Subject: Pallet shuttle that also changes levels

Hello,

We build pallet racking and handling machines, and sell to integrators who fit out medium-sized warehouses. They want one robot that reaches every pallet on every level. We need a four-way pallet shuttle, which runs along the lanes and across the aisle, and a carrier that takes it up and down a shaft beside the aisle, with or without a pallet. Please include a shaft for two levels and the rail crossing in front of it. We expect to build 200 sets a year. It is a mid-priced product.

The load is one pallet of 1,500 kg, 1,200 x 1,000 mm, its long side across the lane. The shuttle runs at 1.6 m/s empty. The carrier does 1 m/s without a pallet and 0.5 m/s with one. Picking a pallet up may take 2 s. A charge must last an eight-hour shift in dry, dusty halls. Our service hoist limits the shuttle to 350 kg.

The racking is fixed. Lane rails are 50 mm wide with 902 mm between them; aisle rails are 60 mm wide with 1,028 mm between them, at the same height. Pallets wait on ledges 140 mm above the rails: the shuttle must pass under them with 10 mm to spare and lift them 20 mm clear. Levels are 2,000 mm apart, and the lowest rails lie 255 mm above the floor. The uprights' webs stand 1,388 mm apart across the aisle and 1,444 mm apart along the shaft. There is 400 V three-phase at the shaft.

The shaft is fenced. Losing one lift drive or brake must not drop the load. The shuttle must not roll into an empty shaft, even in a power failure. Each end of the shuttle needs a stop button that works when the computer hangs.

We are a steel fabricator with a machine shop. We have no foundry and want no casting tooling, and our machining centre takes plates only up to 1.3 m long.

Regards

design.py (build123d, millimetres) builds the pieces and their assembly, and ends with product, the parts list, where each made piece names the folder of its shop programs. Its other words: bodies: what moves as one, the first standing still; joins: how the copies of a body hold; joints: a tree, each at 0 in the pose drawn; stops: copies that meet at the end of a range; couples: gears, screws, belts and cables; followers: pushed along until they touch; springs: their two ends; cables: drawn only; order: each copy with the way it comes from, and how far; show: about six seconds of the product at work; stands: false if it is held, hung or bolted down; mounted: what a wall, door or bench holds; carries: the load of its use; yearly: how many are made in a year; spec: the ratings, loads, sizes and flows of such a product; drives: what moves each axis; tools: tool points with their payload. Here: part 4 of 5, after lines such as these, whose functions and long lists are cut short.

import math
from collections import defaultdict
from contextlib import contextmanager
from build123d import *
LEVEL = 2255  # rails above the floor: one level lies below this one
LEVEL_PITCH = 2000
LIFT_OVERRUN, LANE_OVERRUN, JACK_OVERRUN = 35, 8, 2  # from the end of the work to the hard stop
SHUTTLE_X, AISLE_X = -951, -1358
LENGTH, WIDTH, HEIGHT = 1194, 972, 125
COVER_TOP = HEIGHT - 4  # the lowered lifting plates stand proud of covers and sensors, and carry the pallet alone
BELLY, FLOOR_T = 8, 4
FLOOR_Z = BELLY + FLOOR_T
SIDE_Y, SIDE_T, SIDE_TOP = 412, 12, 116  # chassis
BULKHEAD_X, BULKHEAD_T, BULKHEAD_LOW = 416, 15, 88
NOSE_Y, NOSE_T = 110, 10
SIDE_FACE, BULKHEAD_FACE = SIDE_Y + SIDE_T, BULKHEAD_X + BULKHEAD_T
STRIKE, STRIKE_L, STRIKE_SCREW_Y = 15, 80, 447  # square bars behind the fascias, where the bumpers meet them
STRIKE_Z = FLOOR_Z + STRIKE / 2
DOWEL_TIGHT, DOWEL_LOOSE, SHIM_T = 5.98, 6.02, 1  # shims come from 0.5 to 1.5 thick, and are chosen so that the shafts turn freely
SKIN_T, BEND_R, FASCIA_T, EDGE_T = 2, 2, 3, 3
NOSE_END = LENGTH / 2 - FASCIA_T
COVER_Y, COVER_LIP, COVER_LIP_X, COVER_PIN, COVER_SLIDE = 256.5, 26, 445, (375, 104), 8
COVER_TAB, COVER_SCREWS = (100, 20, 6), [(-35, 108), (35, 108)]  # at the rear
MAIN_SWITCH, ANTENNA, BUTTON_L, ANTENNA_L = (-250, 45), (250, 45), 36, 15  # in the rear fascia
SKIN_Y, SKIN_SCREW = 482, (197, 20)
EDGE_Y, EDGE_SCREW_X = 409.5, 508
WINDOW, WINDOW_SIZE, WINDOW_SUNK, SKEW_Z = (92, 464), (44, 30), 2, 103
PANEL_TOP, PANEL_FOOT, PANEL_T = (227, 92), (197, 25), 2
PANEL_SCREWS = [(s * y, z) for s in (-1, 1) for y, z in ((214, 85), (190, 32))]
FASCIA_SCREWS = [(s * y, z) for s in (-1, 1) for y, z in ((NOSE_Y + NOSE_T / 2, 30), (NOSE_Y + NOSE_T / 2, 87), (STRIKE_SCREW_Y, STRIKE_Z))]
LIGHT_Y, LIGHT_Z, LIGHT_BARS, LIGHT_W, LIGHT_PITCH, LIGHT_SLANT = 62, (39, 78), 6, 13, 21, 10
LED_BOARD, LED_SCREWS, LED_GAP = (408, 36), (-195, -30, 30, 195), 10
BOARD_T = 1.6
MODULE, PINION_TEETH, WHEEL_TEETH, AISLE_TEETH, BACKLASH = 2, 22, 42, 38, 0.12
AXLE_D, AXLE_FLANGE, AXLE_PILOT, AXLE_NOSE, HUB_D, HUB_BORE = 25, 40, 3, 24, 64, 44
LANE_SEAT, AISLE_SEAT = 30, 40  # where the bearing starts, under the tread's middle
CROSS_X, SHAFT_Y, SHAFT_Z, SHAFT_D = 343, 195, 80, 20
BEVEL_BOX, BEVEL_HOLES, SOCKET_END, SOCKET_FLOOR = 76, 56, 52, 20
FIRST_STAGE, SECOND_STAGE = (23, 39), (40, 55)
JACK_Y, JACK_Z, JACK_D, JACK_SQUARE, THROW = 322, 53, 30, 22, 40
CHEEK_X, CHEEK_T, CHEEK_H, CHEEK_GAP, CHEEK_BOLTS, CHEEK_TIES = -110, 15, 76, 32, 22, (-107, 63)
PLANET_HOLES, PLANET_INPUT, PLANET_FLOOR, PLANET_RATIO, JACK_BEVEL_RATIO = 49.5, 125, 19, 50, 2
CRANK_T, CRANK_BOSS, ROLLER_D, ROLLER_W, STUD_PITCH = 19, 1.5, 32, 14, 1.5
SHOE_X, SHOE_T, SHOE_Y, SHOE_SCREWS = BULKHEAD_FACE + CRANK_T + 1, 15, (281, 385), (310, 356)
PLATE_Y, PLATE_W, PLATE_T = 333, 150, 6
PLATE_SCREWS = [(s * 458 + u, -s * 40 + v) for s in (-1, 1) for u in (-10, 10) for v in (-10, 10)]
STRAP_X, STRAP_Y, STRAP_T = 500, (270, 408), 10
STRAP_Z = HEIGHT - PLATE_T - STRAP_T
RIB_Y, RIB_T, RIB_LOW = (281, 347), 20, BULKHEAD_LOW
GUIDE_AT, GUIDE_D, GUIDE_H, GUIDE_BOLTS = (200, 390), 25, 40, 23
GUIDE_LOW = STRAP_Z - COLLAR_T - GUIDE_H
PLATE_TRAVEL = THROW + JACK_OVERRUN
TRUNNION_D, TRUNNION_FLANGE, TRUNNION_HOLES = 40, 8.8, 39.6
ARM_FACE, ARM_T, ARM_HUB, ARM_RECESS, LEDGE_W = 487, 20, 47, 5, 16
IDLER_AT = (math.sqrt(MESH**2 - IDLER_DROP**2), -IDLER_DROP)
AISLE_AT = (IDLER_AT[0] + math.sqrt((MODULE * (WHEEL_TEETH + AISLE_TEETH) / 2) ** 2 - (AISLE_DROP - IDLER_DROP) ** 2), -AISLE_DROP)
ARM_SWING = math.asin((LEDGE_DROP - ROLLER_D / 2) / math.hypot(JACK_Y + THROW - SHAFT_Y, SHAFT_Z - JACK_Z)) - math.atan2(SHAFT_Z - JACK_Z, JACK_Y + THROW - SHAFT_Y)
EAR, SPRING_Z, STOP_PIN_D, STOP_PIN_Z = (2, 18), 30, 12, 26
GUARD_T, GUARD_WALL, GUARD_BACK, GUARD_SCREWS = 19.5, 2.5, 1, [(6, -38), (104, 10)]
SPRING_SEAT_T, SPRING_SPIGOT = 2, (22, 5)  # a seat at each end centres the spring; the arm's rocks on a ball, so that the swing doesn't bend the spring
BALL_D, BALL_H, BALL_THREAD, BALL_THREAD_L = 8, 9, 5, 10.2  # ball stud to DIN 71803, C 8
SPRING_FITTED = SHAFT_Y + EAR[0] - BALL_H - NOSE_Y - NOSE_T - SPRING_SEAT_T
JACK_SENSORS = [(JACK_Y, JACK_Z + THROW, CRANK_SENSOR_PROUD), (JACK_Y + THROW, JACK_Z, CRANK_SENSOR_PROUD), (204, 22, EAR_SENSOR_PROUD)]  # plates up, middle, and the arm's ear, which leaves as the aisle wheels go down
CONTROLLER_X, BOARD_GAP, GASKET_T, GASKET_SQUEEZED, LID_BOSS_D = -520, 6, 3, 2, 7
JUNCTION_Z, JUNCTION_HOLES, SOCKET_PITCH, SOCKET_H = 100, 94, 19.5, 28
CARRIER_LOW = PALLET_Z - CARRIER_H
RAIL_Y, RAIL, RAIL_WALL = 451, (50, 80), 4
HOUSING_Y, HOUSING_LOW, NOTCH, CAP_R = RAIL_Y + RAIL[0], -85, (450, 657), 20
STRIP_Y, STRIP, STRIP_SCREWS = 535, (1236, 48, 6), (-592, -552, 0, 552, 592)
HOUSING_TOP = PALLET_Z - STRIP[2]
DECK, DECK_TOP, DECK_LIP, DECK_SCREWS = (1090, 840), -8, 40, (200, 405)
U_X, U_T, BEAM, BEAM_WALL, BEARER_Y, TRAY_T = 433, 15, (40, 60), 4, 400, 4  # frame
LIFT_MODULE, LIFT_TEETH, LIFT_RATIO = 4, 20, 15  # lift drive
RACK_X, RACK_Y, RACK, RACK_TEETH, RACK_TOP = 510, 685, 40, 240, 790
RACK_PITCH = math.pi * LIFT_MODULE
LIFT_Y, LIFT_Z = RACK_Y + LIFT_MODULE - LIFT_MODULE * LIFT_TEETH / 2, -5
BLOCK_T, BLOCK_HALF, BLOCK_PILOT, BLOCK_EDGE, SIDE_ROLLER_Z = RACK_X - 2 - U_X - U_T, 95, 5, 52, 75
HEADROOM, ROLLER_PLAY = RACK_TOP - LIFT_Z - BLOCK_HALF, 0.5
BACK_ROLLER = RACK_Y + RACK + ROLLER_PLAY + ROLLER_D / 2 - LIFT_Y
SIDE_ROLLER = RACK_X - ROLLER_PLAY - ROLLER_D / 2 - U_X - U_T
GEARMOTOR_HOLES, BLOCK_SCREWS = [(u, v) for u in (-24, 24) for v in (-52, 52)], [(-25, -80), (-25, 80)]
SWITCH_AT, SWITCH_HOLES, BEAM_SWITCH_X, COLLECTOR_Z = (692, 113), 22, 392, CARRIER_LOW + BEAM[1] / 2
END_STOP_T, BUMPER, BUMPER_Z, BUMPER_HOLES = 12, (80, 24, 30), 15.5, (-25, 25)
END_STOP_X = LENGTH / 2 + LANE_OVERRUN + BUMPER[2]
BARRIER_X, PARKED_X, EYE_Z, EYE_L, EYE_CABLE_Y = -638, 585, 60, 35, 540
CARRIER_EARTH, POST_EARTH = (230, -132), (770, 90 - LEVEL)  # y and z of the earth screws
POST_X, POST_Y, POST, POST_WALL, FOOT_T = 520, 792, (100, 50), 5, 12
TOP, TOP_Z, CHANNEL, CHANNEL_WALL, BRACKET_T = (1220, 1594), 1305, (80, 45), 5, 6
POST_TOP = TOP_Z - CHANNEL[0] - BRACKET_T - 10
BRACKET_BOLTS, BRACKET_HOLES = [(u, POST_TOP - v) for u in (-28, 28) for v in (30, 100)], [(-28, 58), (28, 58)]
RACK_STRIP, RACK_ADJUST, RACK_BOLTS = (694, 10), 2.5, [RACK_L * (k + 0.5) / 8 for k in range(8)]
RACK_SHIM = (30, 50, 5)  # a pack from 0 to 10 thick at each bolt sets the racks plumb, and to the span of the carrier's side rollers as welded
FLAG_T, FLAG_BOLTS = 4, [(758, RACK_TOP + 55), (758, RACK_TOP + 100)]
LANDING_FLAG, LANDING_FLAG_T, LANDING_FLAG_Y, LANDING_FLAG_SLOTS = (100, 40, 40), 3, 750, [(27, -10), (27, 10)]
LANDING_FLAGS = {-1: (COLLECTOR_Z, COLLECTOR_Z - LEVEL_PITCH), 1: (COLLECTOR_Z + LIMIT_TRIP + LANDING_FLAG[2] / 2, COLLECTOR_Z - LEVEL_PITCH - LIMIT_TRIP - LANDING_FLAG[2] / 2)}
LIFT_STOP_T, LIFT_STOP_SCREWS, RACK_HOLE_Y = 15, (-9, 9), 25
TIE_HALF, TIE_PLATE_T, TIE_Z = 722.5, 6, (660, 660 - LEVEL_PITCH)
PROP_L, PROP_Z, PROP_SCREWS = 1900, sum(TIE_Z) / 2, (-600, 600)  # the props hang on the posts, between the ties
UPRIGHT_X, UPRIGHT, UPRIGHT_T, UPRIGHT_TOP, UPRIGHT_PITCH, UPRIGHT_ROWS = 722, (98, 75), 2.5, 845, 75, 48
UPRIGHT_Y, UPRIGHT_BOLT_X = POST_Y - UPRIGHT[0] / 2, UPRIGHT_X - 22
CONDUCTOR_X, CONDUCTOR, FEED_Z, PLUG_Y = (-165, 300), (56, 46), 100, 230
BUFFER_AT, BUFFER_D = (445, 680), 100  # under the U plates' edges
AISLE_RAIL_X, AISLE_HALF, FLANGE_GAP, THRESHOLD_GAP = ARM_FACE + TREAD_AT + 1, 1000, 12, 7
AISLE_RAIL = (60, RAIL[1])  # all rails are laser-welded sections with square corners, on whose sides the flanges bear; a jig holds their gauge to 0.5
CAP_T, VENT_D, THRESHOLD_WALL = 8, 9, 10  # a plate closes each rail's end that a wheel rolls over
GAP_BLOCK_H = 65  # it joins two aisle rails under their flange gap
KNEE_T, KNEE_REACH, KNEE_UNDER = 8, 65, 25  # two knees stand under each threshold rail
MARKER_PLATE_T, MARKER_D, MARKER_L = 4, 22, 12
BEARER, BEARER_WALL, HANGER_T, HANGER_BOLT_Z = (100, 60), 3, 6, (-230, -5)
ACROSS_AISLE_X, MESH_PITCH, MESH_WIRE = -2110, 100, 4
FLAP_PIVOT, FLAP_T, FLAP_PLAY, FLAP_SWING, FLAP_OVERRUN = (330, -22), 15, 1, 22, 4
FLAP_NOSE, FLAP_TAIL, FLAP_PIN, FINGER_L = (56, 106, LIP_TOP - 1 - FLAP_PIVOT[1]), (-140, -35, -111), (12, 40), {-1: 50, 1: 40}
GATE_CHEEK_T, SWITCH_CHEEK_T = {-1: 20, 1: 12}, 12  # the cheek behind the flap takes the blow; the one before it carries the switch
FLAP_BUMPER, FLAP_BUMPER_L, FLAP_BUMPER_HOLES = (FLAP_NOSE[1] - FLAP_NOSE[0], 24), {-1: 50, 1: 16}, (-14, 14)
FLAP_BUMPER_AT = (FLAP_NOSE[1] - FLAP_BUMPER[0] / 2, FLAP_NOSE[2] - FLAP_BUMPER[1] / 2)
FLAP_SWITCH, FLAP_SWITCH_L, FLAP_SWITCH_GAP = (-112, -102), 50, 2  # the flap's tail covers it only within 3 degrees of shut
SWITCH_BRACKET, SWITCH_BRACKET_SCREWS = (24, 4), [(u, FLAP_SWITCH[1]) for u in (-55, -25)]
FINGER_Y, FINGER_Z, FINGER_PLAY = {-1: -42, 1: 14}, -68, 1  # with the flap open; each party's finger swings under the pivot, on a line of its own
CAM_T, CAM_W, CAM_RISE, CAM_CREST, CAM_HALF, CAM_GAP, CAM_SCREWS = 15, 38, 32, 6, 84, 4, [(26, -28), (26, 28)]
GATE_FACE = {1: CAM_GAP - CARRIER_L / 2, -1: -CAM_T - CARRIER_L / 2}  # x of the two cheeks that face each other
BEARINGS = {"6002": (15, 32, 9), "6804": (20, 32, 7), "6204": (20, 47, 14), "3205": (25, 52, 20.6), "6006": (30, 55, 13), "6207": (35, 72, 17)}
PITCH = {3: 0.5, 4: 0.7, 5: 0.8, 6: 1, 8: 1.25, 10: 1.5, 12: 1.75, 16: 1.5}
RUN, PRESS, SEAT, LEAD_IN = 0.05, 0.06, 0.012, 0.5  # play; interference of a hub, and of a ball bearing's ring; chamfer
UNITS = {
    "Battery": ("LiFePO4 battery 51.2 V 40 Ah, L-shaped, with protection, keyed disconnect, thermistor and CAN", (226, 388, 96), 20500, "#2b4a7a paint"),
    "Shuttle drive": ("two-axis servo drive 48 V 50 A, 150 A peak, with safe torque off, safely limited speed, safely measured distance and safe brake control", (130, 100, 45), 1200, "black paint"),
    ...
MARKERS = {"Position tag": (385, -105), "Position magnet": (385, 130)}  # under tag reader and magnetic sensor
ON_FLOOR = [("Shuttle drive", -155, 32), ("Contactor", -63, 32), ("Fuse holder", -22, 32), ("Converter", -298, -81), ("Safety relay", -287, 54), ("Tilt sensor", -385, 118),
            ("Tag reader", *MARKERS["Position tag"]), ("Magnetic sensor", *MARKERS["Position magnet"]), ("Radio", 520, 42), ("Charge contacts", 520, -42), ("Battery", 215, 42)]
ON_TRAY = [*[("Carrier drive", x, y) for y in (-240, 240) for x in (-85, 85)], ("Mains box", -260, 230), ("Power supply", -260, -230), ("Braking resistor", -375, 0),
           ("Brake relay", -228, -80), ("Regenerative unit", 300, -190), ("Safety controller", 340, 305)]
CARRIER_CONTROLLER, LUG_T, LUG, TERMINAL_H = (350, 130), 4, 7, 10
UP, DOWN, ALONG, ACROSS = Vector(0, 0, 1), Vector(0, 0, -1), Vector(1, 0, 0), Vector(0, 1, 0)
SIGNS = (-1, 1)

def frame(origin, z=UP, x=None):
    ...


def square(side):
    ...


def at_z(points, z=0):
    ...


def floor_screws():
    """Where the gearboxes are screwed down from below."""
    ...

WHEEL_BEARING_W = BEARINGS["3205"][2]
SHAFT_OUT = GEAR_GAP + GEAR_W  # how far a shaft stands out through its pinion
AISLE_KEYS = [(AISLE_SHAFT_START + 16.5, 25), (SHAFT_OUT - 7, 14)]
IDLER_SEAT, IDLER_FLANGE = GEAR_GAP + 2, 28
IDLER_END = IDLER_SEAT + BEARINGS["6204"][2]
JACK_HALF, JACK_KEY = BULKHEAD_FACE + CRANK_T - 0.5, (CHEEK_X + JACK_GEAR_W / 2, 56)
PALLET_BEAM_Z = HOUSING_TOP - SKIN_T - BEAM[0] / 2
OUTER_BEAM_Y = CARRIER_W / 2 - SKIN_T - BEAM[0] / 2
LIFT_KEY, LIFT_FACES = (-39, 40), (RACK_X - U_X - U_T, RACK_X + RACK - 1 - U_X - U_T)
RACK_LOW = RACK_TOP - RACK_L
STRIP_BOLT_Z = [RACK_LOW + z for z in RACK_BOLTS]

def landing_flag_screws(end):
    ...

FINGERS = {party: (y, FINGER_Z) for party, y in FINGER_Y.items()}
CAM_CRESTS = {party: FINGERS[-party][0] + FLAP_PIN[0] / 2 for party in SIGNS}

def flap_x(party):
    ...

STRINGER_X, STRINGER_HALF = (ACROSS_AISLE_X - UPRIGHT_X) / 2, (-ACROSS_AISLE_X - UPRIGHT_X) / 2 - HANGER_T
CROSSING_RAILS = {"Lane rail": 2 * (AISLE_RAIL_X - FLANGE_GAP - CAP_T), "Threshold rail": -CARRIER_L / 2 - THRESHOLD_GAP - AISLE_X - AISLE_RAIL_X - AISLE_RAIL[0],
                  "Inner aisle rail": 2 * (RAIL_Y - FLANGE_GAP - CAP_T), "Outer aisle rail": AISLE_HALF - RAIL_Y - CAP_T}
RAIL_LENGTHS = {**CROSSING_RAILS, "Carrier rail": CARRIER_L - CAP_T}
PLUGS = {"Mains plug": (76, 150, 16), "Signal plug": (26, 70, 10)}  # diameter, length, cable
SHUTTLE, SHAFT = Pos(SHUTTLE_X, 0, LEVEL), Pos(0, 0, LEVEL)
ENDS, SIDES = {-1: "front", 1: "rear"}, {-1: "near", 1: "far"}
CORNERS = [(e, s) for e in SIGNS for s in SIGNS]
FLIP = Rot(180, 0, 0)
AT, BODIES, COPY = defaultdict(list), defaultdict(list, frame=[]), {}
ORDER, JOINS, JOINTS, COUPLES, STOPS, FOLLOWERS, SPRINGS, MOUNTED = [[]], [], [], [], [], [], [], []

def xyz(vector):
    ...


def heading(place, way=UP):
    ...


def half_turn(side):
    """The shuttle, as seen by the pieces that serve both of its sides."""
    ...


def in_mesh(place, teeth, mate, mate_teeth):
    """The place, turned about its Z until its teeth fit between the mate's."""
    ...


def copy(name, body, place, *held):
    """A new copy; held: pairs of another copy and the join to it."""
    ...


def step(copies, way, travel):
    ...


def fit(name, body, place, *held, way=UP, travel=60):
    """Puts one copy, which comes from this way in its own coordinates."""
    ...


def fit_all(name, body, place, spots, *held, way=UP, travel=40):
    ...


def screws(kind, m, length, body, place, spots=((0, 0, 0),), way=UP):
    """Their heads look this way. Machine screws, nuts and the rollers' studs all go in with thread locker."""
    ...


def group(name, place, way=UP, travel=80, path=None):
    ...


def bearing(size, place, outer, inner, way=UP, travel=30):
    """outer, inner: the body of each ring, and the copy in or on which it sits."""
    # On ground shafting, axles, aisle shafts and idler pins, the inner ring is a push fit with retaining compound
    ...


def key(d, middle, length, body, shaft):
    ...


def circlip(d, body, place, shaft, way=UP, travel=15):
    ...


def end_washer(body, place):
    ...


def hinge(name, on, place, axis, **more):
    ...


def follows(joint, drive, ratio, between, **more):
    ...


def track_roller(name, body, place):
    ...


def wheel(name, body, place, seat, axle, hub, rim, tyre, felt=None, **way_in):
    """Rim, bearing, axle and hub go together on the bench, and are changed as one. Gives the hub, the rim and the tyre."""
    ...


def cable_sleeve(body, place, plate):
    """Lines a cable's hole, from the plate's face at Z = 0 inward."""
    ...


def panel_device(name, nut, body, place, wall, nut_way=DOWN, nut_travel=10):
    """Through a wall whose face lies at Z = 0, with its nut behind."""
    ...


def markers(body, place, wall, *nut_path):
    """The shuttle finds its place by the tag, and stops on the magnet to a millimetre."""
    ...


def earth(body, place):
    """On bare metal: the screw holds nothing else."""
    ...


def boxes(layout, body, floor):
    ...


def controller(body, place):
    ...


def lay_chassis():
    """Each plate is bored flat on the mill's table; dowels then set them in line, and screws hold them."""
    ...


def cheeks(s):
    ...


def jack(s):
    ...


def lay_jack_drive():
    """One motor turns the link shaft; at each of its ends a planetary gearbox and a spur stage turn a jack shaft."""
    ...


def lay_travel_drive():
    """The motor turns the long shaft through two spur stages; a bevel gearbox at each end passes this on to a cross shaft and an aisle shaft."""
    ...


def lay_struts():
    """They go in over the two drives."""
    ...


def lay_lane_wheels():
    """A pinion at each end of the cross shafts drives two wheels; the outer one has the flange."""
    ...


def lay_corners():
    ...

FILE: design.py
def lay_jack_shafts():
    """A crank at each end: above the middle its roller lifts the plate, below it presses the swing arm down."""
    step([copy("Jack sensor", "shuttle", SHUTTLE * frame((-BULKHEAD_FACE - proud, y, z), -ALONG)) for y, z, proud in JACK_SENSORS], xyz(-ALONG), 55)
    for y, z, proud in JACK_SENSORS:
        fit("Nut M8x1", "shuttle", SHUTTLE * (frame((-BULKHEAD_FACE, y, z), -ALONG) if proud > CRANK_BOSS else frame((-BULKHEAD_X, y, z), ALONG)), travel=36)
    for s, side in SIDES.items():
        body, middle = jack(s), cheeks(s) * Pos(0, 0, -CHEEK_X)
        with group(f"{side} jack shaft", middle, DOWN, 2 * JACK_HALF):
            shaft = fit("Jack shaft", body, middle)
            key(JACK_D, *JACK_KEY, body, middle)
        hinge(body, "shuttle", middle, ALONG, **({"range": [-90, 90], "after": {"lane": CHANGE_AT}} if s > 0 else {}))
        for e, end in ENDS.items():
            face = SHUTTLE * frame((e * BULKHEAD_FACE, s * JACK_Y, JACK_Z), ALONG * e, ACROSS * s)
            bearing("6006", face * FLIP, ("shuttle", COPY["bulkhead", e]), (body, shaft), DOWN, 40)
            fit("Crank", body, face, travel=25)
            screws("Set screw", 8, 12, body, face, [(-(JACK_SQUARE - RUN) / 2 - 12, 0, (CRANK_T + CRANK_BOSS) / 2)], -ALONG)
            COPY["roller", e, s] = track_roller(f"{end} {side} crank roller", body, face * Pos(THROW, 0, CRANK_T))


def lay_swing_arms():
    """The near arms carry the driven aisle wheels: their shafts pass through the trunnions."""
    for e, s in CORNERS:
        corner, driven = f"{ENDS[e]} {SIDES[s]}", s < 0
        body, turning, origin = f"{corner} arm", f"{ENDS[e]} aisle shaft", Vector(e * ARM_FACE, s * SHAFT_Y, SHAFT_Z)
        pivot, upright = SHUTTLE * frame(origin, ALONG * e, ACROSS), SHUTTLE * frame(origin, ALONG * s, ACROSS * s)
        on_arm = lambda at: SHUTTLE * frame(origin + Vector(0, s * at[0], at[1]), ALONG * e, ACROSS)
        inside = pivot * Pos(0, 0, BULKHEAD_X - ARM_FACE)
        with group(f"{corner} trunnion", pivot, travel=130):
            trunnion = fit("Trunnion", "shuttle", pivot)
            if driven:
                rings = [bearing("6804", place, ("shuttle", trunnion), (turning,), DOWN)[1] for place in (inside, pivot * FLIP)]
                fit("Aisle shaft", turning, pivot, *[(ring, "press") for ring in rings], way=DOWN, travel=100)
                key(SHAFT_D, *AISLE_KEYS[0], turning, pivot)
        screws("Flat screw", 6, 20, "shuttle", pivot, at_z(square(TRUNNION_HOLES), BULKHEAD_FACE - ARM_FACE + TRUNNION_FLANGE))
        stop = fit("Dowel 12x70", "shuttle", on_arm((EAR[1] + STOP_PIN_D / 2, STOP_PIN_Z - SHAFT_Z)) * Pos(0, 0, BULKHEAD_X - ARM_FACE), (COPY["bulkhead", e], "press"), travel=25)
        seat = SHUTTLE * frame((e * (ARM_FACE - ARM_T / 2), s * (NOSE_Y + NOSE_T + SPRING_SEAT_T), SPRING_Z), ACROSS * s)
        ball = seat * Pos(0, 0, SPRING_FITTED) * FLIP
        fit("Spring seat", "shuttle", seat, travel=10)
        screws("Cap screw", 4, 12, "shuttle", seat, [(0, 0, SPRING_SPIGOT[1])])
        with group(body, pivot, travel=70):
            arm = fit("Left arm" if e * s > 0 else "Right arm", body, upright)
            for z, way in ((-ARM_HUB, DOWN), (-ARM_RECESS - 15, UP)):
                fit("Bush 40x44x15", body, pivot * Pos(0, 0, z), (arm, "press"), way=way, travel=25)
            fit("Ball stud", body, ball * Pos(0, 0, -BALL_H), travel=15)
        circlip(TRUNNION_D, "shuttle", pivot * Pos(0, 0, 0.2 - ARM_RECESS), trunnion, travel=30)
        fit("Spring seat", body, ball, travel=10)  # greased
        spring = copy("Arm spring", "shuttle", seat)  # it goes in held short by a clamp, and springs out over the two seats' spigots
        step([spring], xyz(ALONG * e), 30)
        SPRINGS.append({"copy": spring, "from": ["shuttle", xyz(seat.position)], "to": [body, xyz(ball.position)]})
        hinge(body, "shuttle", pivot * Pos(0, 0, -ARM_T), -ALONG * s, range=[0, math.degrees(ARM_SWING) + 0.1])
        STOPS.append({"joint": body, "at": 0, "between": [arm, stop]})
        FOLLOWERS.append({"joint": body, "between": [arm, COPY["roller", e, s]], "toward": -1})
        axle, name = on_arm(AISLE_AT), f"{corner} aisle wheel"
        if driven:
            way_in = [[e * 35, 0, 0], [0, 0, 130]]
            ORDER[-1].append({"put": [copy("Guard back", body, upright * Pos(0, 0, -GUARD_BACK * (e != s)))], "path": way_in})
            key(SHAFT_D, *AISLE_KEYS[1], turning, pivot)
            pinion = fit("Pinion", turning, pivot, travel=20)
            end_washer(turning, pivot * Pos(0, 0, SHAFT_OUT))
            between, idling = in_mesh(on_arm(IDLER_AT), WHEEL_TEETH, pivot, PINION_TEETH), f"{ENDS[e]} idler"
            with group(idling, between, travel=30):
                idler = fit("Idler", idling, between)
                _, ring = bearing("6204", between * Pos(0, 0, IDLER_SEAT), (idling, idler), (body,))
                fit("Idler pin", body, between, (ring, "press"), way=DOWN, travel=25)
            fit("Washer M12", body, between * Pos(0, 0, IDLER_END), travel=10)
            screws("Cap screw", 12, 35, body, between, [(0, 0, IDLER_END + 2.5)])
            ORDER[-1].append({"put": [copy("Left gear guard" if e * s > 0 else "Right gear guard", body, upright)], "path": way_in})
            screws("Flat screw", 4, 25, body, upright, at_z(GUARD_SCREWS, e * s * GUARD_T), UP * e * s)
            axle = in_mesh(axle, AISLE_TEETH, between, WHEEL_TEETH)
        hub, *_ = wheel(name, body, axle, AISLE_SEAT, "Aisle axle", "Aisle hub", "Aisle rim", "Aisle tyre", driven and "Aisle felt ring", path=[[e * 23, 0, 0], [0, 0, 130]])
        screws("Cap screw", 12, 80, body, axle, [(0, 0, AISLE_SEAT + AXLE_NOSE)])
        hinge(name, body, axle * Pos(0, 0, AISLE_SEAT + WHEEL_BEARING_W / 2), ALONG)
        if driven:
            hinge(turning, body, pivot * Pos(0, 0, -ARM_T), ALONG)  # it runs in the trunnion, on the chassis
            hinge(idling, body, between * Pos(0, 0, IDLER_SEAT + 7), ALONG)
            follows(idling, turning, -PINION_TEETH / WHEEL_TEETH, [idler, pinion])
            follows(name, idling, -WHEEL_TEETH / AISLE_TEETH, [hub, idler])


def lay_gearbox_screws():
    """They are tightened last, once the shafts have set each gearbox in line on its shim."""
    for length, spots in zip((45, 16, 16), floor_screws()):
        screws("Button screw", 6, length, "shuttle", SHUTTLE, at_z(spots, BELLY), DOWN)


def lay_shuttle_electrics():
    boxes(ON_FLOOR, "shuttle", SHUTTLE * Pos(0, 0, FLOOR_Z))
    controller("shuttle", SHUTTLE * Pos(CONTROLLER_X, 0, FLOOR_Z))
    for t in SIGNS:
        junction = SHUTTLE * frame((t * BULKHEAD_FACE, 0, JUNCTION_Z), ALONG * t, ACROSS * t)
        fit("Junction box", "shuttle", junction, travel=20)
        screws("Cap screw", 5, 12, "shuttle", junction, [(u * JUNCTION_HOLES, 0, LUG_T) for u in SIGNS])
        skew = SHUTTLE * half_turn(t) * frame((-WINDOW[0], SIDE_FACE, SKEW_Z), ACROSS, -ALONG)
        fit("Skew sensor", "shuttle", skew, travel=20)
        screws("Cap screw", 5, 12, "shuttle", skew, [(u * 30, 0, LUG_T) for u in SIGNS])


def lay_lifting_plates():
    """Each rides on two guide pins, and its weight keeps its shoes on the crank rollers."""
    for s, side in SIDES.items():
        body, here = f"{side} plate", SHUTTLE * half_turn(s)
        under, guides = here * Pos(0, 0, STRAP_Z), [(e * GUIDE_AT[0], GUIDE_AT[1]) for e in SIGNS]
        with group(f"{side} lifting beam", here, travel=120):
            strap = fit("Lifting strap", body, under)
            for y in RIB_Y:
                fit("Lifting rib", body, SHUTTLE * frame((0, max(s * y, s * (y + RIB_T)), 0), -ACROSS, ALONG), (strap, "weld"), way=-ACROSS, travel=20)
            shoes = fit_all("Lifting shoe", body, under * frame((-SHOE_T / 2, 0, 0), ALONG, ACROSS), [(0, 0, e * (SHOE_X + SHOE_T / 2)) for e in SIGNS], way=-ACROSS)
            pins = fit_all("Guide pin", body, under, at_z(guides), way=DOWN)
            screws("Flat screw", 8, 20, body, under, [(e * (SHOE_X + SHOE_T / 2), y, STRAP_T) for e in SIGNS for y in SHOE_SCREWS])
            screws("Flat screw", 10, 25, body, under, at_z(guides, STRAP_T))
            for k, (pin, spot) in enumerate(zip(pins, guides)):
                low = here * Pos(*spot, GUIDE_LOW)
                with group(f"{side} guide {k + 1}", here, DOWN, 100):
                    guide = fit("Guide block", "shuttle", low)
                    bush = fit("Bush 25x28x40", "shuttle", low, (guide, "press"))
                clip = circlip(GUIDE_D, body, low * Pos(0, 0, -PLATE_TRAVEL) * FLIP, pin)
        screws("Cap screw", 8, 25, "shuttle", here, [(x + t * GUIDE_BOLTS, SIDE_FACE, GUIDE_LOW + GUIDE_H / 2) for x, _ in guides for t in SIGNS], ACROSS)
        top = here * Pos(0, PLATE_Y, HEIGHT - PLATE_T)
        COPY["plate", s] = fit("Lifting plate", body, top, travel=20)
        screws("Flat screw", 5, 14, body, top, at_z(PLATE_SCREWS, PLATE_T))
        JOINTS.append({"name": body, "type": "slide", "on": "shuttle", "moves": body, "at": xyz((here * Pos(0, GUIDE_AT[1], GUIDE_LOW + GUIDE_H / 2)).position), "axis": xyz(UP), "range": [0, PLATE_TRAVEL]})
        STOPS.extend([{"joint": body, "at": 0, "between": [pin, guide]}, {"joint": body, "at": PLATE_TRAVEL, "between": [clip, bush]}])
        FOLLOWERS.append({"joint": body, "between": [shoes[1], COPY["roller", s, s]], "toward": -1})


def lay_skins():
    for t in SIGNS:
        skin = SHUTTLE * half_turn(t) * frame((0, SKIN_Y, 0), ACROSS, -ALONG)
        spots = [(u * SKIN_SCREW[0], SKIN_SCREW[1]) for u in SIGNS]
        fit_all("Skin standoff", "shuttle", skin, at_z(spots, SIDE_FACE - SKIN_Y), travel=15)
        fit("Side skin", "shuttle", skin, travel=90)
        screws("Button screw", 5, 10, "shuttle", skin, at_z(spots))
        edge = SHUTTLE * half_turn(t) * Pos(0, 0, COVER_TOP - EDGE_T)
        fit("Edge cover", "shuttle", edge, travel=20)
        screws("Flat screw", 4, 12, "shuttle", edge, [(u * EDGE_SCREW_X, SIDE_Y + SIDE_T / 2, EDGE_T) for u in SIGNS])
    for e, end in ENDS.items():
        face, spots = SHUTTLE * frame((e * NOSE_END, 0, 0), ALONG * e, ACROSS * e), [(x, 0, 0) for x in LED_SCREWS]
        lights, front = face * Pos(0, sum(LIGHT_Z) / 2, 0), face * Pos(0, 0, FASCIA_T)
        for s in SIGNS:
            strike = SHUTTLE * frame((e * (NOSE_END - STRIKE), s * (SIDE_Y + SIDE_T / 2), STRIKE_Z), ALONG * e, ACROSS * s)
            fit("Strike block", "shuttle", strike, travel=25)
            screws("Flat screw", 5, 25, "shuttle", strike, [(0, 0, STRIKE)])
        with group(f"{end} fascia", face, travel=30):
            COPY["fascia", e] = fit("Rear fascia" if e > 0 else "Fascia", "shuttle", face)
            if e > 0:
                panel_device("Main switch", "Nut M22x1.5", "shuttle", front * Pos(*MAIN_SWITCH), FASCIA_T)
                panel_device("Antenna", "Nut M12x1", "shuttle", front * Pos(*ANTENNA), FASCIA_T)
            fit_all("LED standoff", "shuttle", lights * FLIP, spots, travel=10)
            fit("LED board", "shuttle", lights * Pos(0, 0, -LED_GAP - BOARD_T), way=DOWN, travel=10)
            screws("Cap screw", 3, 5, "shuttle", lights * Pos(0, 0, -LED_GAP - BOARD_T), spots, DOWN)
        screws("Flat screw", 4, 10, "shuttle", front, at_z(FASCIA_SCREWS))
        with group(f"{end} indicator", face, travel=15):
            panel = fit("Indicator panel", "shuttle", front)
            step([copy("Diffuser", "shuttle", place, (panel, "glue")) for place in (face, front * Rot(0, 180, 0))], heading(face, DOWN), 10)
        screws("Button screw", 3, 5, "shuttle", front, at_z(PANEL_SCREWS, PANEL_T))


def lay_centre_cover():
    """It comes off with the lifting plates down and the battery dead: two screws at the rear, then forward off its pins."""
    with group("centre cover", SHUTTLE, path=[[-COVER_SLIDE, 0, 0], [0, 0, 40]]):
        cover = fit("Centre cover", "shuttle", SHUTTLE * Pos(0, 0, COVER_TOP))
        fit("Cover tab", "shuttle", SHUTTLE * frame((NOSE_END - COVER_TAB[2], 0, 0), ALONG, ACROSS), (cover, "weld"), way=-ACROSS, travel=30)
    screws("Button screw", 5, 10, "shuttle", SHUTTLE, [(LENGTH / 2, y, z) for y, z in COVER_SCREWS], ALONG)


def along_x(x, y, z):
    """For a section that runs along X with its Y up."""
    return SHAFT * frame((x, y, z), ALONG, ACROSS)


def along_y(x, y, z):
    return SHAFT * frame((x, y, z), ACROSS, -ALONG)


def lift_drive(e, s):
    return SHAFT * frame((e * (U_X + U_T), s * LIFT_Y, LIFT_Z), ALONG * e, ACROSS * s)


def across(x, y, z, s, thickness):
    """For a plate that stands across the lane with its middle here, its X toward side s and its Y up."""
    return SHAFT * frame((x - s * thickness / 2, y, z), ALONG * s, ACROSS * s)


def capped_rail(name, cap, body, place, ends, *held, travel=100):
    """Its caps are welded on and ground flush before it goes in. Gives the rail and its caps."""
    with group(f"{name.lower()} {len(AT[name]) + 1}", place, ACROSS, travel):
        rail = fit(name, body, place, *held)
        return rail, *[fit(cap, body, place * Pos(0, 0, e * (RAIL_LENGTHS[name] + CAP_T) / 2), (rail, "weld"), way=UP * e, travel=20) for e in ends]


def gate(party, s, rail):
    """Two cheeks on a rail, the flap between them with its bumper and its switch, and the cam for the other party's flap."""
    body, kind = ("carrier", "Chock") if party > 0 else ("frame", "Gate")
    name, face, (y, z) = f"{SIDES[s]} {kind.lower()}", GATE_FACE[party], FLAP_PIVOT
    middle, outward = flap_x(party), DOWN * party * s
    plate = lambda before, thickness: across(middle + party * (before + thickness / 2), s * y, z, s, thickness)  # so far before the flap's middle
    swung = Rot(0, 0, -FLAP_SWING)
    cheek = fit(f"{kind} cheek", body, plate(party * (face - middle), GATE_CHEEK_T[party]), (rail, "weld"), way=-ALONG, travel=70)
    fit(f"{kind} switch cheek", body, plate(FLAP_T / 2 + FLAP_PLAY, SWITCH_CHEEK_T), (rail, "weld"), way=-ALONG, travel=70)
    with group(f"{name} flap", SHAFT, travel=130):
        flap = fit("Flap", name, plate(-FLAP_T / 2, FLAP_T) * swung)
        nose = plate(FLAP_T / 2, 0) * swung * frame((*FLAP_BUMPER_AT, 0), -outward, ALONG)
        fit(f"{kind} bumper", name, nose, travel=20)
        screws("Cap screw", 4, 12, name, nose, [(u, 0, LUG_T) for u in FLAP_BUMPER_HOLES])
    fit("Dowel 12x40", name, plate(-FLAP_PIN[1] / 2, FLAP_PIN[1]), (flap, "press"), way=outward, travel=45)
    place = plate(FLAP_T / 2 - FINGER_L[party], FINGER_L[party]) * Pos(*FINGERS[party])
    COPY["finger", party, s] = name, fit(f"Dowel 12x{FINGER_L[party]}", name, place, (flap, "press"), way=outward, travel=45)
    place = SHAFT * frame((face, s * (y + CAM_CRESTS[party]), z + FINGER_Z), -ALONG * party, ACROSS * s)
    COPY["cam", party, s] = fit("Gate cam", body, place, travel=20)
    screws("Flat screw", 6, 25, body, place, at_z(CAM_SCREWS, CAM_T))
    inside, thickness = FLAP_T / 2 + FLAP_PLAY + SWITCH_CHEEK_T, SWITCH_BRACKET[1]
    on = lambda before, spot: plate(before, 0) * frame((*spot, 0), -outward, ALONG)
    with group(f"{name} switch", SHAFT, ALONG * party, 20):
        fit("Switch bracket", body, plate(inside, thickness))
        fit("Flap switch", body, on(FLAP_T / 2 + FLAP_SWITCH_GAP, FLAP_SWITCH), travel=20)
        fit("Nut M12x1", body, on(inside - 4, FLAP_SWITCH), way=DOWN, travel=15)
        fit("Nut M12x1", body, on(inside + thickness, FLAP_SWITCH), travel=FLAP_SWITCH_L)
    screws("Cap screw", 5, 12, body, plate(inside + thickness, 0), at_z(SWITCH_BRACKET_SCREWS), -outward)
    hinge(name, body, across(middle, s * y, z, s, 0), ALONG * s, range=[-FLAP_OVERRUN, FLAP_SWING], after={"lane": -SHUTTLE_X, "lift": -LEVEL_PITCH / 2})
    STOPS.extend({"joint": name, "at": at, "between": [COPY["finger", party, s][1], cheek]} for at in (-FLAP_OVERRUN, FLAP_SWING))


def switch(name, place, length):
    fit(name, "carrier", place, travel=20)
    screws("Cap screw", 5, length, "carrier", place, [(u * SWITCH_HOLES, 0, LUG_T) for u in SIGNS])

def lay_carrier():
    """All that goes on before it is lowered between the posts."""
    tray = fit("Tray", "carrier", SHAFT * Pos(0, 0, CARRIER_LOW))
    places = [SHAFT * frame((e * U_X, 0, 0), ALONG * e, ACROSS * e) for e in SIGNS]
    for e, place in zip(SIGNS, places):
        COPY["U plate", e] = fit("U plate", "carrier", place, (tray, "weld"), travel=20)
    seams = [(COPY["U plate", e], "weld") for e in SIGNS]
    for s in SIGNS:
        COPY["outer beam"] = fit("Collector beam" if s > 0 else "Frame beam", "carrier", along_x(0, s * OUTER_BEAM_Y, COLLECTOR_Z), *seams, way=ALONG * s)
        fit("Frame beam", "carrier", along_x(0, s * BEARER_Y, DECK_TOP - SKIN_T - BEAM[1] / 2) * Rot(0, 90 - 90 * s, 0), *seams, way=ACROSS, travel=80)
        COPY["rail", s], _ = capped_rail("Carrier rail", "Carrier rail cap", "carrier", along_x(CAP_T / 2, s * (RAIL_Y + RAIL[0] / 2), -RAIL[1] / 2), (-1,), *seams, travel=220)
        fit("Pallet beam", "carrier", along_x(0, s * STRIP_Y, PALLET_BEAM_Z), *seams, way=ACROSS)
        fit("End stop", "carrier", across(END_STOP_X + END_STOP_T / 2, 0, 0, s, END_STOP_T), (COPY["rail", s], "weld"), way=UP * s, travel=20)
        bumper = SHAFT * frame((END_STOP_X, s * (SIDE_Y + SIDE_T / 2), BUMPER_Z), -ALONG, ACROSS)
        COPY["bumper"] = fit("Bumper", "carrier", bumper, travel=20)
        screws("Button screw", 6, 20, "carrier", bumper, [(u, 0, -END_STOP_T) for u in BUMPER_HOLES], DOWN)
        gate(1, s, COPY["rail", s])
    floor = SHAFT * Pos(0, 0, CARRIER_LOW + TRAY_T)
    boxes(ON_TRAY, "carrier", floor)
    controller("carrier", floor * Pos(*CARRIER_CONTROLLER) * Rot(0, 0, 180))
    earth("carrier", SHAFT * frame((-U_X, *CARRIER_EARTH), ALONG, ACROSS))
    for e, place in zip(SIGNS, places):
        for spot in ((-SWITCH_AT[0], SWITCH_AT[1]), *[(s * EYE_CABLE_Y, EYE_Z) for s in ((-1,) if e > 0 else SIGNS)]):
            cable_sleeve("carrier", place * Pos(*spot), COPY["U plate", e])
        switch("Overrun switch", place * Pos(-SWITCH_AT[0], SWITCH_AT[1], U_T), 12)
    on_beam = lambda x: SHAFT * frame((x, OUTER_BEAM_Y + BEAM[0] / 2, COLLECTOR_Z), ACROSS, ALONG)
    for x in (*CONDUCTOR_X, -BEAM_SWITCH_X, BEAM_SWITCH_X):
        fit("Grommet", "carrier", on_beam(x) * Pos(0, 0, -BEAM[0]) * FLIP, (COPY["outer beam"], "snap"), travel=15)
    for name, x in zip(("Current collector", "Signal collector"), CONDUCTOR_X):
        fit(name, "carrier", on_beam(x), travel=20)
        screws("Cap screw", 4, 8, "carrier", on_beam(x), [(u * 42, 0, LUG_T) for u in SIGNS])
    switch("Level switch", on_beam(-BEAM_SWITCH_X), 8)
    switch("Overrun switch", on_beam(BEAM_SWITCH_X), 8)
    for e, s in CORNERS:
        here, corner = lift_drive(e, s), f"{ENDS[e]} {SIDES[s]}"
        with group(f"{corner} bearing block", here, travel=20):
            COPY["block", e, s] = housing = fit("Bearing block", "carrier", here)
            COPY["rings", e, s] = [bearing("6207", place, ("carrier", housing), (f"{corner} lift pinion",), DOWN)[1] for place in (here * Pos(0, 0, -BLOCK_PILOT), here * Pos(0, 0, BLOCK_T) * FLIP)]
            track_roller(f"{corner} backing roller", "carrier", here * Pos(BACK_ROLLER, 0, BLOCK_T))
            for t in SIGNS:
                track_roller(f"{corner} {'upper' if t * e * s > 0 else 'lower'} roller", "carrier", here * frame((BLOCK_EDGE, t * SIDE_ROLLER_Z, SIDE_ROLLER), ALONG))
        screws("Cap screw", 10, 70, "carrier", here, at_z(BLOCK_SCREWS, BLOCK_T))
    deck = SHAFT * Pos(0, 0, DECK_TOP)
    with group("deck", deck, travel=150):
        fit("Deck", "carrier", deck)
        markers("carrier", deck, SKIN_T, DOWN * DECK_LIP)
    screws("Button screw", 4, 8, "carrier", deck, [(e * DECK_SCREWS[0], s * DECK_SCREWS[1], 0) for e, s in CORNERS])


EYES = [("Barrier sender", BARRIER_X, 1), ("Barrier receiver", BARRIER_X, -1), ("Parking photocell", PARKED_X, -1)]


def lay_lift_drives():
    """A gearmotor at each corner climbs its rack; the controller keeps the four in step."""
    for e, s in CORNERS:
        here, corner = lift_drive(e, s), f"{ENDS[e]} {SIDES[s]}"
        body, pitch_r = f"{corner} lift pinion", LIFT_MODULE * LIFT_TEETH / 2
        turned = here * Rot(0, 0, e * s * math.degrees((RACK_TOP - LIFT_Z) % RACK_PITCH / pitch_r))
        pinion = fit("Pinion shaft", body, turned, *[(ring, "press") for ring in COPY["rings", e, s]], travel=175)
        circlip(BEARINGS["6207"][0], body, turned * Pos(0, 0, -BLOCK_PILOT - 1.5), pinion, DOWN, 65)
        key(30, *LIFT_KEY, body, turned)
        flange = SHAFT * frame((e * U_X, s * LIFT_Y, LIFT_Z), ALONG * e, ACROSS * e)
        output, rotor = copy("Lift gearmotor output", body, turned * Pos(0, 0, -U_T)), copy("Lift gearmotor rotor", f"{corner} lift rotor", flange)
        ORDER[-1].append({"put": [copy("Lift gearmotor", "carrier", flange), output, rotor], "path": [[-e * 55, 0, 0], [0, 0, 260]]})
        screws("Cap screw", 10, 90, "carrier", here, at_z(GEARMOTOR_HOLES, BLOCK_T))
        hinge(body, "carrier", here * Pos(0, 0, BLOCK_T / 2), -ALONG * s)
        hinge(f"{corner} lift rotor", "carrier", flange * Pos(0, 0, -240), -ALONG * s)
        follows(body, "lift", math.degrees(1 / pitch_r), [pinion, COPY["rack", e, s]])
        follows(f"{corner} lift rotor", body, LIFT_RATIO, [rotor, output], unit=True)
    for s, side in SIDES.items():
        here = SHAFT * half_turn(s)
        with group(f"{side} housing", here, travel=220):
            housing = fit("Housing" if s > 0 else "Near housing", "carrier", here)
            for name in ("Left housing end", "Right housing end"):
                fit(name, "carrier", here, (housing, "weld"), way=DOWN, travel=220)
        strip = here * Pos(0, STRIP_Y, HOUSING_TOP)
        fit("Pallet strip", "carrier", strip, travel=20)
        screws("Flat screw", 4, 12, "carrier", strip, [(x, 0, STRIP[2]) for x in STRIP_SCREWS])
    for name, x, s in EYES:
        panel_device(name, "Nut M12x1", "carrier", SHAFT * frame((x, s * HOUSING_Y, EYE_Z), -ACROSS * s, DOWN), SKIN_T, DOWN, 10)


def post_place(e, s):
    return SHAFT * frame((e * POST_X, s * POST_Y, 0), UP, -ALONG * s)


def bolts(place, spots, grip, back, aside):
    """Hexagon bolts from +Z, through so much steel. Their nuts come first, from the side and then up to the holes."""
    nuts = [copy("Nut M10", "frame", place * Pos(*spot) * Pos(0, 0, -grip - 8.4)) for spot in spots]
    ORDER[-1].append({"put": nuts, "path": [heading(place, DOWN * back), xyz(aside)]})
    screws("Bolt", 10, 20 if grip <= 10 else 25, "frame", place, spots)


def lay_posts():
    for e, s in CORNERS:
        with group(f"{ENDS[e]} {SIDES[s]} post", SHAFT, travel=50):
            COPY["post", e, s] = channel = fit("Left post" if e * s > 0 else "Right post", "frame", post_place(e, s))
            outside = e * (RACK_X + RACK + RACK_SHIM[2] + RACK_STRIP[1])
            fit("Rack strip", "frame", SHAFT * frame((outside - (e + s) * RACK_STRIP[1] / 2, s * RACK_STRIP[0], 0), ALONG * s, ACROSS * s), (channel, "weld"), way=-ALONG)
            MOUNTED.append(fit("Post foot", "frame", Pos(e * POST_X, s * (POST_Y - POST[1]), 0) * half_turn(s), (channel, "weld"), way=DOWN, travel=20))
            COPY["rack", e, s] = fit("Gear rack", "frame", SHAFT * frame((e * (RACK_X + RACK / 2), s * RACK_Y, RACK_LOW if e == s else RACK_TOP), ALONG * e, UP * e * s), way=ACROSS)
            fit_all("Rack shim", "frame", SHAFT * frame((e * (RACK_X + RACK), s * (RACK_Y + RACK_HOLE_Y), 0), ALONG * e, ACROSS * e), [(0, z, 0) for z in STRIP_BOLT_Z], way=-ALONG * e * s)
            screws("Cap screw", 10, 30, "frame", SHAFT, [(outside, s * (RACK_Y + RACK_HOLE_Y), z) for z in STRIP_BOLT_Z], ALONG * e)
            COPY["buffer", e] = fit("Buffer", "frame", Pos(e * BUFFER_AT[0], s * BUFFER_AT[1], FOOT_T), travel=20)
            if s > 0:
                flange = POST_X - POST[0] / 2
                step([copy("Landing flag", "frame", SHAFT * frame((e * flange, LANDING_FLAG_Y, z), DOWN * e, -ALONG * e)) for z in LANDING_FLAGS[e]], xyz(-ALONG * e), 20)
                screws("Cap screw", 5, 8, "frame", SHAFT, [(e * (flange - LANDING_FLAG_T), y, z) for y, z in landing_flag_screws(e)], -ALONG * e)


def lay_ties():
    """They bolt the posts to the rack's uprights."""
    for name, x in zip(("Conductor rail", "Signal rail"), CONDUCTOR_X):
        fit(name, "frame", SHAFT * Pos(x, POST_Y, 0), way=ACROSS, travel=120)
    for s in SIGNS:
        for level, z in zip(("upper", "lower"), TIE_Z):
            with group(f"{SIDES[s]} {level} tie", SHAFT, ACROSS * s, 60):
                channel = fit("Conductor tie" if s > 0 else "Side tie", "frame", SHAFT * frame((0, s * POST_Y, z), ALONG, DOWN * s))
                for e in SIGNS:
                    fit("Tie plate", "frame", across(e * (TIE_HALF + TIE_PLATE_T / 2), s * POST_Y, z, s, TIE_PLATE_T), (channel, "weld"), way=UP * e * s, travel=20)
        ties = SHAFT * frame((0, s * (POST_Y + CHANNEL_WALL), 0), ACROSS * s, -ALONG * s)
        for e in SIGNS:
            bolts(ties, [(-s * e * POST_X, z, 0) for z in TIE_Z], CHANNEL_WALL + POST_WALL, 49, -ALONG * e * 120)
            bolts(ties, [(-s * e * UPRIGHT_BOLT_X, z, 0) for z in TIE_Z], CHANNEL_WALL + UPRIGHT_T, 42, UP * (LEVEL + UPRIGHT_TOP))
            prop = SHAFT * frame((e * POST_X, s * (POST_Y + BEAM[0] / 2), PROP_Z), UP, -ALONG * s)
            fit("Prop", "frame", prop, way=-ACROSS)
            screws("Cap screw", 5, 50, "frame", prop, [(0, -BEAM[0] / 2, z) for z in PROP_SCREWS], -ACROSS)
    screws("Bolt", 8, 16, "frame", SHAFT, [(x, POST_Y + CHANNEL_WALL, z) for x in CONDUCTOR_X for z in TIE_Z], ACROSS)
    earth("frame", SHAFT * frame((POST[0] / 2 - POST_X, *POST_EARTH), ALONG, DOWN))
    for (name, (d, _, _)), x in zip(PLUGS.items(), CONDUCTOR_X):
        fit("Feed gland", "frame", frame((x, POST_Y, FEED_Z), ACROSS), travel=15)
        fit(name, "frame", frame((x, POST_Y + PLUG_Y, d / 2), ACROSS), travel=20)


def lay_crossing():
    """Lane and aisle rails lie level with each other; the gaps between them let the wheels' flanges through."""
    hangers = [SHAFT * frame((STRINGER_X + e * (STRINGER_HALF + HANGER_T), s * UPRIGHT_Y, 0), -ALONG * e, -ACROSS * e) for e, s in CORNERS]
    lane_y, aisle_x, rail_z = RAIL_Y + RAIL[0] / 2, AISLE_RAIL_X + AISLE_RAIL[0] / 2, -RAIL[1] / 2
    for s in SIGNS:
        for x, e in ((UPRIGHT_X, 1), (-UPRIGHT_X, -1), (ACROSS_AISLE_X, 1)):
            MOUNTED.append(fit("Rack upright", "frame", SHAFT * frame((x, s * UPRIGHT_Y, 0), UP, ACROSS * e), way=ALONG * s * e, travel=150))
    with group("crossing", SHAFT, travel=UPRIGHT_TOP + 300):
        stringers = [fit("Stringer", "frame", along_x(STRINGER_X, s * UPRIGHT_Y, -RAIL[1] - 1.5 * BEARER[1]), way=ACROSS) for s in SIGNS]
        for (e, s), place in zip(CORNERS, hangers):
            fit("Rail hanger", "frame", place, (stringers[s > 0], "weld"), way=DOWN, travel=20)
        fit("Safety mesh", "frame", SHAFT * Pos(AISLE_X, 0, -RAIL[1] - BEARER[1]), *[(beam, "weld") for beam in stringers], travel=20)
        bearers = [fit("Rail bearer", "frame", along_y(AISLE_X + e * AISLE_RAIL_X, 0, -RAIL[1] - BEARER[1] / 2), *[(beam, "weld") for beam in stringers], way=ACROSS) for e in SIGNS]
        for t, bearer in zip(SIGNS, bearers):
            capped_rail("Lane rail", "Lane rail cap", "frame", along_x(AISLE_X, t * lane_y, rail_z), SIGNS, *[(beam, "weld") for beam in bearers])
            rail, *COPY["caps", t] = capped_rail("Inner aisle rail", "Aisle rail cap", "frame", along_y(AISLE_X + t * aisle_x, 0, rail_z), SIGNS, (bearer, "weld"))
        fit("Marker plate", "frame", SHAFT * Pos(AISLE_X, 0, DECK_TOP - MARKER_PLATE_T), (rail, "weld"), travel=20)
        markers("frame", SHAFT * Pos(AISLE_X, 0, DECK_TOP), MARKER_PLATE_T, DOWN * 15, -ALONG * 80, UP * UPRIGHT_TOP)
        for e, s in CORNERS:
            seam = bearers[e > 0], "weld"
            rail, cap = capped_rail("Outer aisle rail", "Aisle rail cap", "frame", along_y(AISLE_X + e * aisle_x, s * (AISLE_HALF + RAIL_Y + CAP_T) / 2, rail_z), (-s,), seam)
            gap = along_y(AISLE_X + e * aisle_x, s * (RAIL_Y - FLANGE_GAP / 2), GAP_BLOCK_H / 2 - RAIL[1])
            fit("Gap block", "frame", gap, (cap, "weld"), (COPY["caps", e][s > 0], "weld"), way=ACROSS, travel=100)
            middle = AISLE_RAIL_X + AISLE_RAIL[0] + CROSSING_RAILS["Threshold rail"] / 2
            threshold = fit("Threshold rail", "frame", along_x(AISLE_X + e * middle, s * lane_y, rail_z), (rail, "weld"), (cap, "weld"), way=ACROSS, travel=100)
            for t in SIGNS:
                y = s * lane_y + t * (RAIL[0] - THRESHOLD_WALL) / 2
                knee = SHAFT * frame((AISLE_X + e * (AISLE_RAIL_X + BEARER[0] / 2), y + e * KNEE_T / 2, -RAIL[1]), -ACROSS * e, ALONG * e)
                fit("Rail knee", "frame", knee, seam, (threshold, "weld"), way=-ACROSS, travel=100)
            if e > 0:
                gate(-1, s, threshold)
    for place in hangers:
        bolts(place * Pos(0, 0, HANGER_T), [(u * UPRIGHT_ROWS / 2, z, 0) for u in SIGNS for z in HANGER_BOLT_Z], HANGER_T + UPRIGHT_T, 20, UP * (UPRIGHT_TOP + 300))


def lay_top():
    middle, diagonal = TOP_Z - CHANNEL[0] / 2, Vector(1, 1, 0).normalized()
    for e, s in CORNERS:
        face = e * (POST_X - POST[0] / 2 - FLAG_T)
        rack_end = SHAFT * Pos(e * (RACK_X + RACK / 2), s * (RACK_Y + RACK_HOLE_Y), RACK_TOP)
        COPY["lift stop"] = fit("Lift stop", "frame", rack_end * frame((0, 0, LIFT_STOP_T * (e != s)), UP * e * s, ALONG * e), way=-ACROSS, travel=90)
        screws("Cap screw", 10, 30, "frame", rack_end, [(x, 0, LIFT_STOP_T) for x in LIFT_STOP_SCREWS])
        fit("Limit flag", "frame", SHAFT * frame((face + (e + s) * FLAG_T / 2, s * POST_Y, RACK_TOP), -ALONG * s, -ACROSS * s), way=UP * e * s, travel=20)
        screws("Cap screw", 5, 10, "frame", SHAFT, [(face, s * y, z) for y, z in FLAG_BOLTS], -ALONG * e)
    with group("top frame", SHAFT, travel=160):
        sides = [fit("Top side", "frame", SHAFT * frame((0, s * TOP[1] / 2, middle), ALONG, UP * s), way=-ACROSS) for s in SIGNS]
        crosses = [fit("Top cross", "frame", SHAFT * frame((e * TOP[0] / 2, 0, middle), ACROSS, DOWN * e), *[(side, "weld") for side in sides], way=-ACROSS) for e in SIGNS]
        brace = lambda degrees, x=DOWN: SHAFT * Rot(0, 0, degrees) * frame((0, 0, middle), diagonal, x) * Pos(0, -CHANNEL[1] / 2, 0)
        long_brace = fit("Long brace", "frame", brace(0), *[(cross, "weld") for cross in crosses], way=-ALONG, travel=100)
        for e, cross in zip(SIGNS, crosses):
            fit("Rear half brace" if e > 0 else "Half brace", "frame", brace(-90 * e, UP * e), (long_brace, "weld"), (cross, "weld"), way=ALONG * e, travel=100)
        for e, s in CORNERS:
            fit("Top bracket", "frame", post_place(e, s), (sides[s > 0], "weld"), way=DOWN, travel=20)
    for e, s in CORNERS:
        back = SHAFT * frame((e * POST_X, s * (POST_Y + BRACKET_T), 0), ACROSS * s, -ALONG * s)
        bolts(back, at_z(BRACKET_BOLTS), BRACKET_T + POST_WALL, 55, -ALONG * e * 120)


# The wheels are changed in the crossing's middle, where the aisle wheels meet their rails and raise the shuttle by 25.
# The swing of the arms and their braked gears then carry it 12 toward the near side; so, coming from the aisle, it stops that much
# aside of the lane's middle, which the magnetic sensor measures, and the change back sets its flanges between the lane rails.
CHANGE_AT = -540
lay_posts()
with group("carrier", SHAFT, travel=POST_TOP - CARRIER_LOW + 20):
    lay_carrier()
lay_lift_drives()
lay_crossing()
lay_ties()
with group("shuttle", SHAFT, travel=UPRIGHT_TOP + 20):
    for lay in (lay_chassis, lay_jack_drive, lay_travel_drive, lay_struts, lay_lane_wheels, lay_corners, lay_jack_shafts, lay_swing_arms, lay_gearbox_screws,
                lay_shuttle_electrics, lay_lifting_plates, lay_skins, lay_centre_cover):
        lay()
lay_top()
for party, s in CORNERS:
    flap, finger = COPY["finger", party, s]
    FOLLOWERS.append({"joint": flap, "between": [finger, COPY["cam", -party, s]], "toward": 1})

# Above the top landing the carrier goes only in the slow service run, without a pallet.
# The shuttle rolls on whichever rails it stands on
LIFT_LOW, LANE_END = -LEVEL_PITCH - LIFT_OVERRUN, LANE_OVERRUN - SHUTTLE_X
JOINTS[:0] = [{"name": "lift", "type": "slide", "on": "frame", "moves": "carrier", "at": [0, 0, LEVEL + LIFT_Z], "axis": xyz(UP), "range": [LIFT_LOW, HEADROOM], "after": {"lane": -SHUTTLE_X}},
              {"name": "lane", "type": "slide", "on": "carrier", "moves": "shuttle", "at": xyz(SHUTTLE.position), "axis": xyz(ALONG), "range": [CHANGE_AT, LANE_END], "lifts_off": True}]
STOPS += [{"joint": "lift", "at": LIFT_LOW, "between": [COPY["U plate", 1], COPY["buffer", 1]]}, {"joint": "lift", "at": HEADROOM, "between": [COPY["block", 1, 1], COPY["lift stop"]]},
          {"joint": "lane", "at": LANE_END, "between": [COPY["fascia", 1], COPY["bumper"]]}]

# ================================================================ What the pieces are

WHITE, CHARCOAL, GREY, SILVER = "#eeeeec paint", "#3c3c3c paint", "#a4a6a8 paint", "#babcbe paint"
MADE = {
    ("structural steel S355", CHARCOAL): ["Floor", "Near side plate", "Far side plate", "Bulkhead", "Strut", "Nose plate", "Lifting strap", "Lifting rib", "Lifting plate",
                                          "U plate", "Tray", "Carrier rail", "Carrier rail cap", "Pallet beam", "Frame beam", "Collector beam", "End stop", "Chock cheek", "Chock switch cheek"],
    ("structural steel S355", GREY): ["Left post", "Right post", "Rack strip", "Post foot", "Top bracket", "Top side", "Top cross", "Long brace", "Half brace", "Rear half brace", "Side tie", "Conductor tie",
                                      "Tie plate", "Limit flag", "Lift stop", "Prop"],
    ("structural steel S355", SILVER): ["Stringer", "Rail bearer", "Rail hanger", "Marker plate", "Gate cheek", "Gate switch cheek", *CROSSING_RAILS, "Lane rail cap", "Aisle rail cap", "Gap block", "Rail knee"],
    ("structural steel S355", "zinc steel"): ["Flap", "Switch bracket", "Strike block"],
    ("structural steel S355", "blackened steel"): ["Gearbox cheek", "Bush cheek", "Guide block"],
    ("steel DC01", WHITE): ["Centre cover", "Side skin", "Fascia", "Rear fascia", "Deck", "Housing", "Near housing", "Left housing end", "Right housing end"],
    ("steel DC01", "zinc steel"): ["Landing flag"],
    ("stainless steel 304", "stainless steel"): ["Gearbox shim", "Splitter shim", "Cheek shim", "Rack shim", "Guard back"],
    ("mild steel S235", WHITE): ["Edge cover", "Pallet strip", "Cover tab"],
    ("aluminium 5052-H32", "black paint"): ["Indicator panel"],
    ("aluminium 5052-H32", "aluminium"): ["Controller lid"],
    ("aluminium 6061-T6", "aluminium"): ["Gearbox riser", "Splitter case", "Splitter lid", "Wheel gear case", "Controller case", "Bearing block"],
    ("steel C45", "#c9cbcc zinc steel"): ["Flanged rim", "Plain rim", "Aisle rim"],
    ("steel C45", "blackened steel"): ["Lane axle", "Aisle axle", "Aisle shaft", "Idler pin", "End washer", "Cheek spacer", "Trunnion", "Spring seat", "Guide pin", "Lifting shoe"],
    ("steel C45", "#55575a steel"): ["Gear rack"],
    ("case-hardening steel 16MnCr5", "steel"): ["Wheel hub", "Aisle hub", "Pinion", "Idler", "Motor pinion", "Lay gear", "Layshaft", "Output gear", "Jack gear", "Jack pinion", "Pinion shaft"],
    ("alloy steel 42CrMo4", "blackened steel"): ["Crank", "Left arm", "Right arm"],
    ("hardened shaft steel", "steel"): ["Cross shaft", "Long shaft", "Link shaft", "Jack shaft"],
    ("foam", "black rubber"): ["Controller gasket"],
    ("spring steel", "steel"): ["Arm spring"],
    ("TPU", "#d4d4d0 plastic"): ["Lane tyre", "Plain tyre", "Aisle tyre"],
    ("acetal (POM)", "black plastic"): ["Gate cam"],
    ("ASA", "black plastic"): ["Stop corner", "Start corner", "Left gear guard", "Right gear guard"],
    ("acrylic", "#19b4e6 plastic"): ["Diffuser"],
    ("FR4", "green plastic"): ["Controller board", "LED board"],
}
PIECES = {name: {"folder": name.lower().replace(" ", "_"), "material": material, "finish": finish} for (material, finish), names in MADE.items() for name in names}
PIECES["Chock switch cheek"]["folder"], PIECES["Carrier rail cap"]["folder"] = "gate_switch_cheek", "lane_rail_cap"


def thread(d, start, way, length, male=False, pitch=None):
    return {"male": male, "d": d, "pitch": pitch or PITCH[d], "from": xyz(start), "to": xyz(Vector(start) + way * length)}


def bought(what, grams, finish="steel", *threads, **more):
    return {"bought": what, "grams": grams, "finish": finish, **({"threads": list(threads)} if threads else {}), **more}


TRAVEL_MOTOR = "servo motor 48 V 2 kW 3000 rpm 6.4 N m with brake and safety encoder"
JACK_MOTOR = "servo motor 48 V 1.5 kW 3000 rpm 4.8 N m with brake, encoder and 2:1 bevel gearbox"
BEVEL_GEARBOX = "spiral bevel gearbox 1:1, 60 N m, hollow shaft and two sockets 20"
PLANETARY = "right-angle planetary gearbox 50:1, size 80, 200 N m rated, 320 to accelerate, 600 in an emergency, splined output, flange with four dowel holes"
LIFT_MOTOR = "servo gearmotor 400 V 4 kW, 19 N m at 2000 rpm, 4000 rpm at most, with dual-circuit safety brake 2 x 32 N m, absolute encoder and 15:1 planetary gearbox"
TRACK_ROLLER = "stud track roller 32 x 14 on needles, crowned, sealed, stud M12x1.5"  # a KR32, ordered with its stud cut to 17 and threaded to the shoulder
BUTTON_THREAD = thread(22, (0, 0, 0), DOWN, BUTTON_L, True, 1.5)
PIECES |= {
    "Travel motor": bought(TRAVEL_MOTOR, 5200, "black paint"),
    "Travel motor rotor": bought(TRAVEL_MOTOR, 2000, "steel", thread(5, (0, 0, FIRST_STAGE[1]), DOWN, 12)),
    "Jack motor": bought(JACK_MOTOR, 4300, "black paint", *[thread(6, (u, FLOOR_Z + SHIM_T - JACK_Z, v), ACROSS, 13) for u, v in square(BEVEL_HOLES)]),
    "Jack motor rotor": bought(JACK_MOTOR, 1100),
    "Jack motor sleeve": bought(JACK_MOTOR, 170),
    "Bevel gearbox": bought(BEVEL_GEARBOX, 2100, "aluminium", *[thread(6, (u, -BEVEL_BOX / 2, v), ACROSS, 14) for u, v in square(BEVEL_HOLES)]),
    "Bevel gearbox sleeve": bought(BEVEL_GEARBOX, 235),
    "Bevel gearbox socket": bought(BEVEL_GEARBOX, 130),
    "Planetary gearbox": bought(PLANETARY, 3400, "black paint", *[thread(5, spot, DOWN, 13) for spot in at_z(square(PLANET_HOLES))]),
    "Planetary output": bought(PLANETARY, 1400),
    "Planetary input": bought(PLANETARY, 110),
    "Lift gearmotor": bought(LIFT_MOTOR, 21000, "black paint", *[thread(10, spot, DOWN, 23) for spot in at_z(GEARMOTOR_HOLES)]),
    "Lift gearmotor rotor": bought(LIFT_MOTOR, 5500),
    "Lift gearmotor output": bought(LIFT_MOTOR, 3800),
    "Roller stud": bought(TRACK_ROLLER, 40, "steel", thread(12, (0, 0, 0), DOWN, 17, True, STUD_PITCH)),
    "Roller": bought(TRACK_ROLLER, 65),
    "Ball stud": bought("ball stud DIN 71803 C 8, M5, hardened", 5, "zinc steel", thread(BALL_THREAD, (0, 0, 0), DOWN, BALL_THREAD_L, True)),
    **{name: bought(what, grams, finish) for name, (what, _, grams, finish) in UNITS.items()},
    "Junction box": bought("junction box 24 V, nine M8 sockets", 180, "#e0b020 plastic"),
    "Skew sensor": bought("laser pallet sensor 24 V", 90, "black plastic"),
    "Jack sensor": bought("inductive sensor M8 24 V, flush, range 2 mm", 20, "nickel", thread(8, (0, 0, 0), DOWN, 50, True, 1)),
    "Obstacle laser": bought("laser distance sensor M18 24 V", 45, "#1c1c24 plastic", thread(18, (0, 0, 0), DOWN, 32, True, 1)),
    "Stop button": bought("emergency stop button 22 mm, two break contacts 24 V 2 A", 45, "#c8202c plastic", BUTTON_THREAD),
    "Start button": bought("push button 22 mm, make contact 24 V 2 A", 35, "stainless steel", BUTTON_THREAD),
    "Main switch": bought("key switch 22 mm, 60 V 2 A", 50, "stainless steel", BUTTON_THREAD),
    "Antenna": bought("puck antenna for WLAN and LoRa, M12 stud", 30, "black plastic", thread(12, (0, 0, 0), DOWN, ANTENNA_L, True, 1)),
    **{name: bought(f"{what} M12 24 V", 30, "nickel", thread(12, (0, 0, 0), DOWN, EYE_L, True, 1))
       for (name, _, _), what in zip(EYES, ("safety light barrier's sender", "safety light barrier's receiver", "diffuse photoelectric sensor"))},
    **{name: bought(f"{what} in a threaded housing M22", grams, "#eeeeec plastic", thread(MARKER_D, (0, 0, 0), DOWN, MARKER_L, True, 1.5))
       for name, what, grams in zip(MARKERS, ("passive RFID tag", "marker magnet"), (8, 20))},
    "Nut M8x1": bought("sensor nut M8x1", 3, "nickel", thread(8, (0, 0, 0), UP, 4, pitch=1)),
    "Nut M12x1": bought("sensor nut M12x1", 4, "nickel", thread(12, (0, 0, 0), UP, 4, pitch=1)),
    "Nut M18x1": bought("sensor nut M18x1", 6, "nickel", thread(18, (0, 0, 0), UP, 4, pitch=1)),
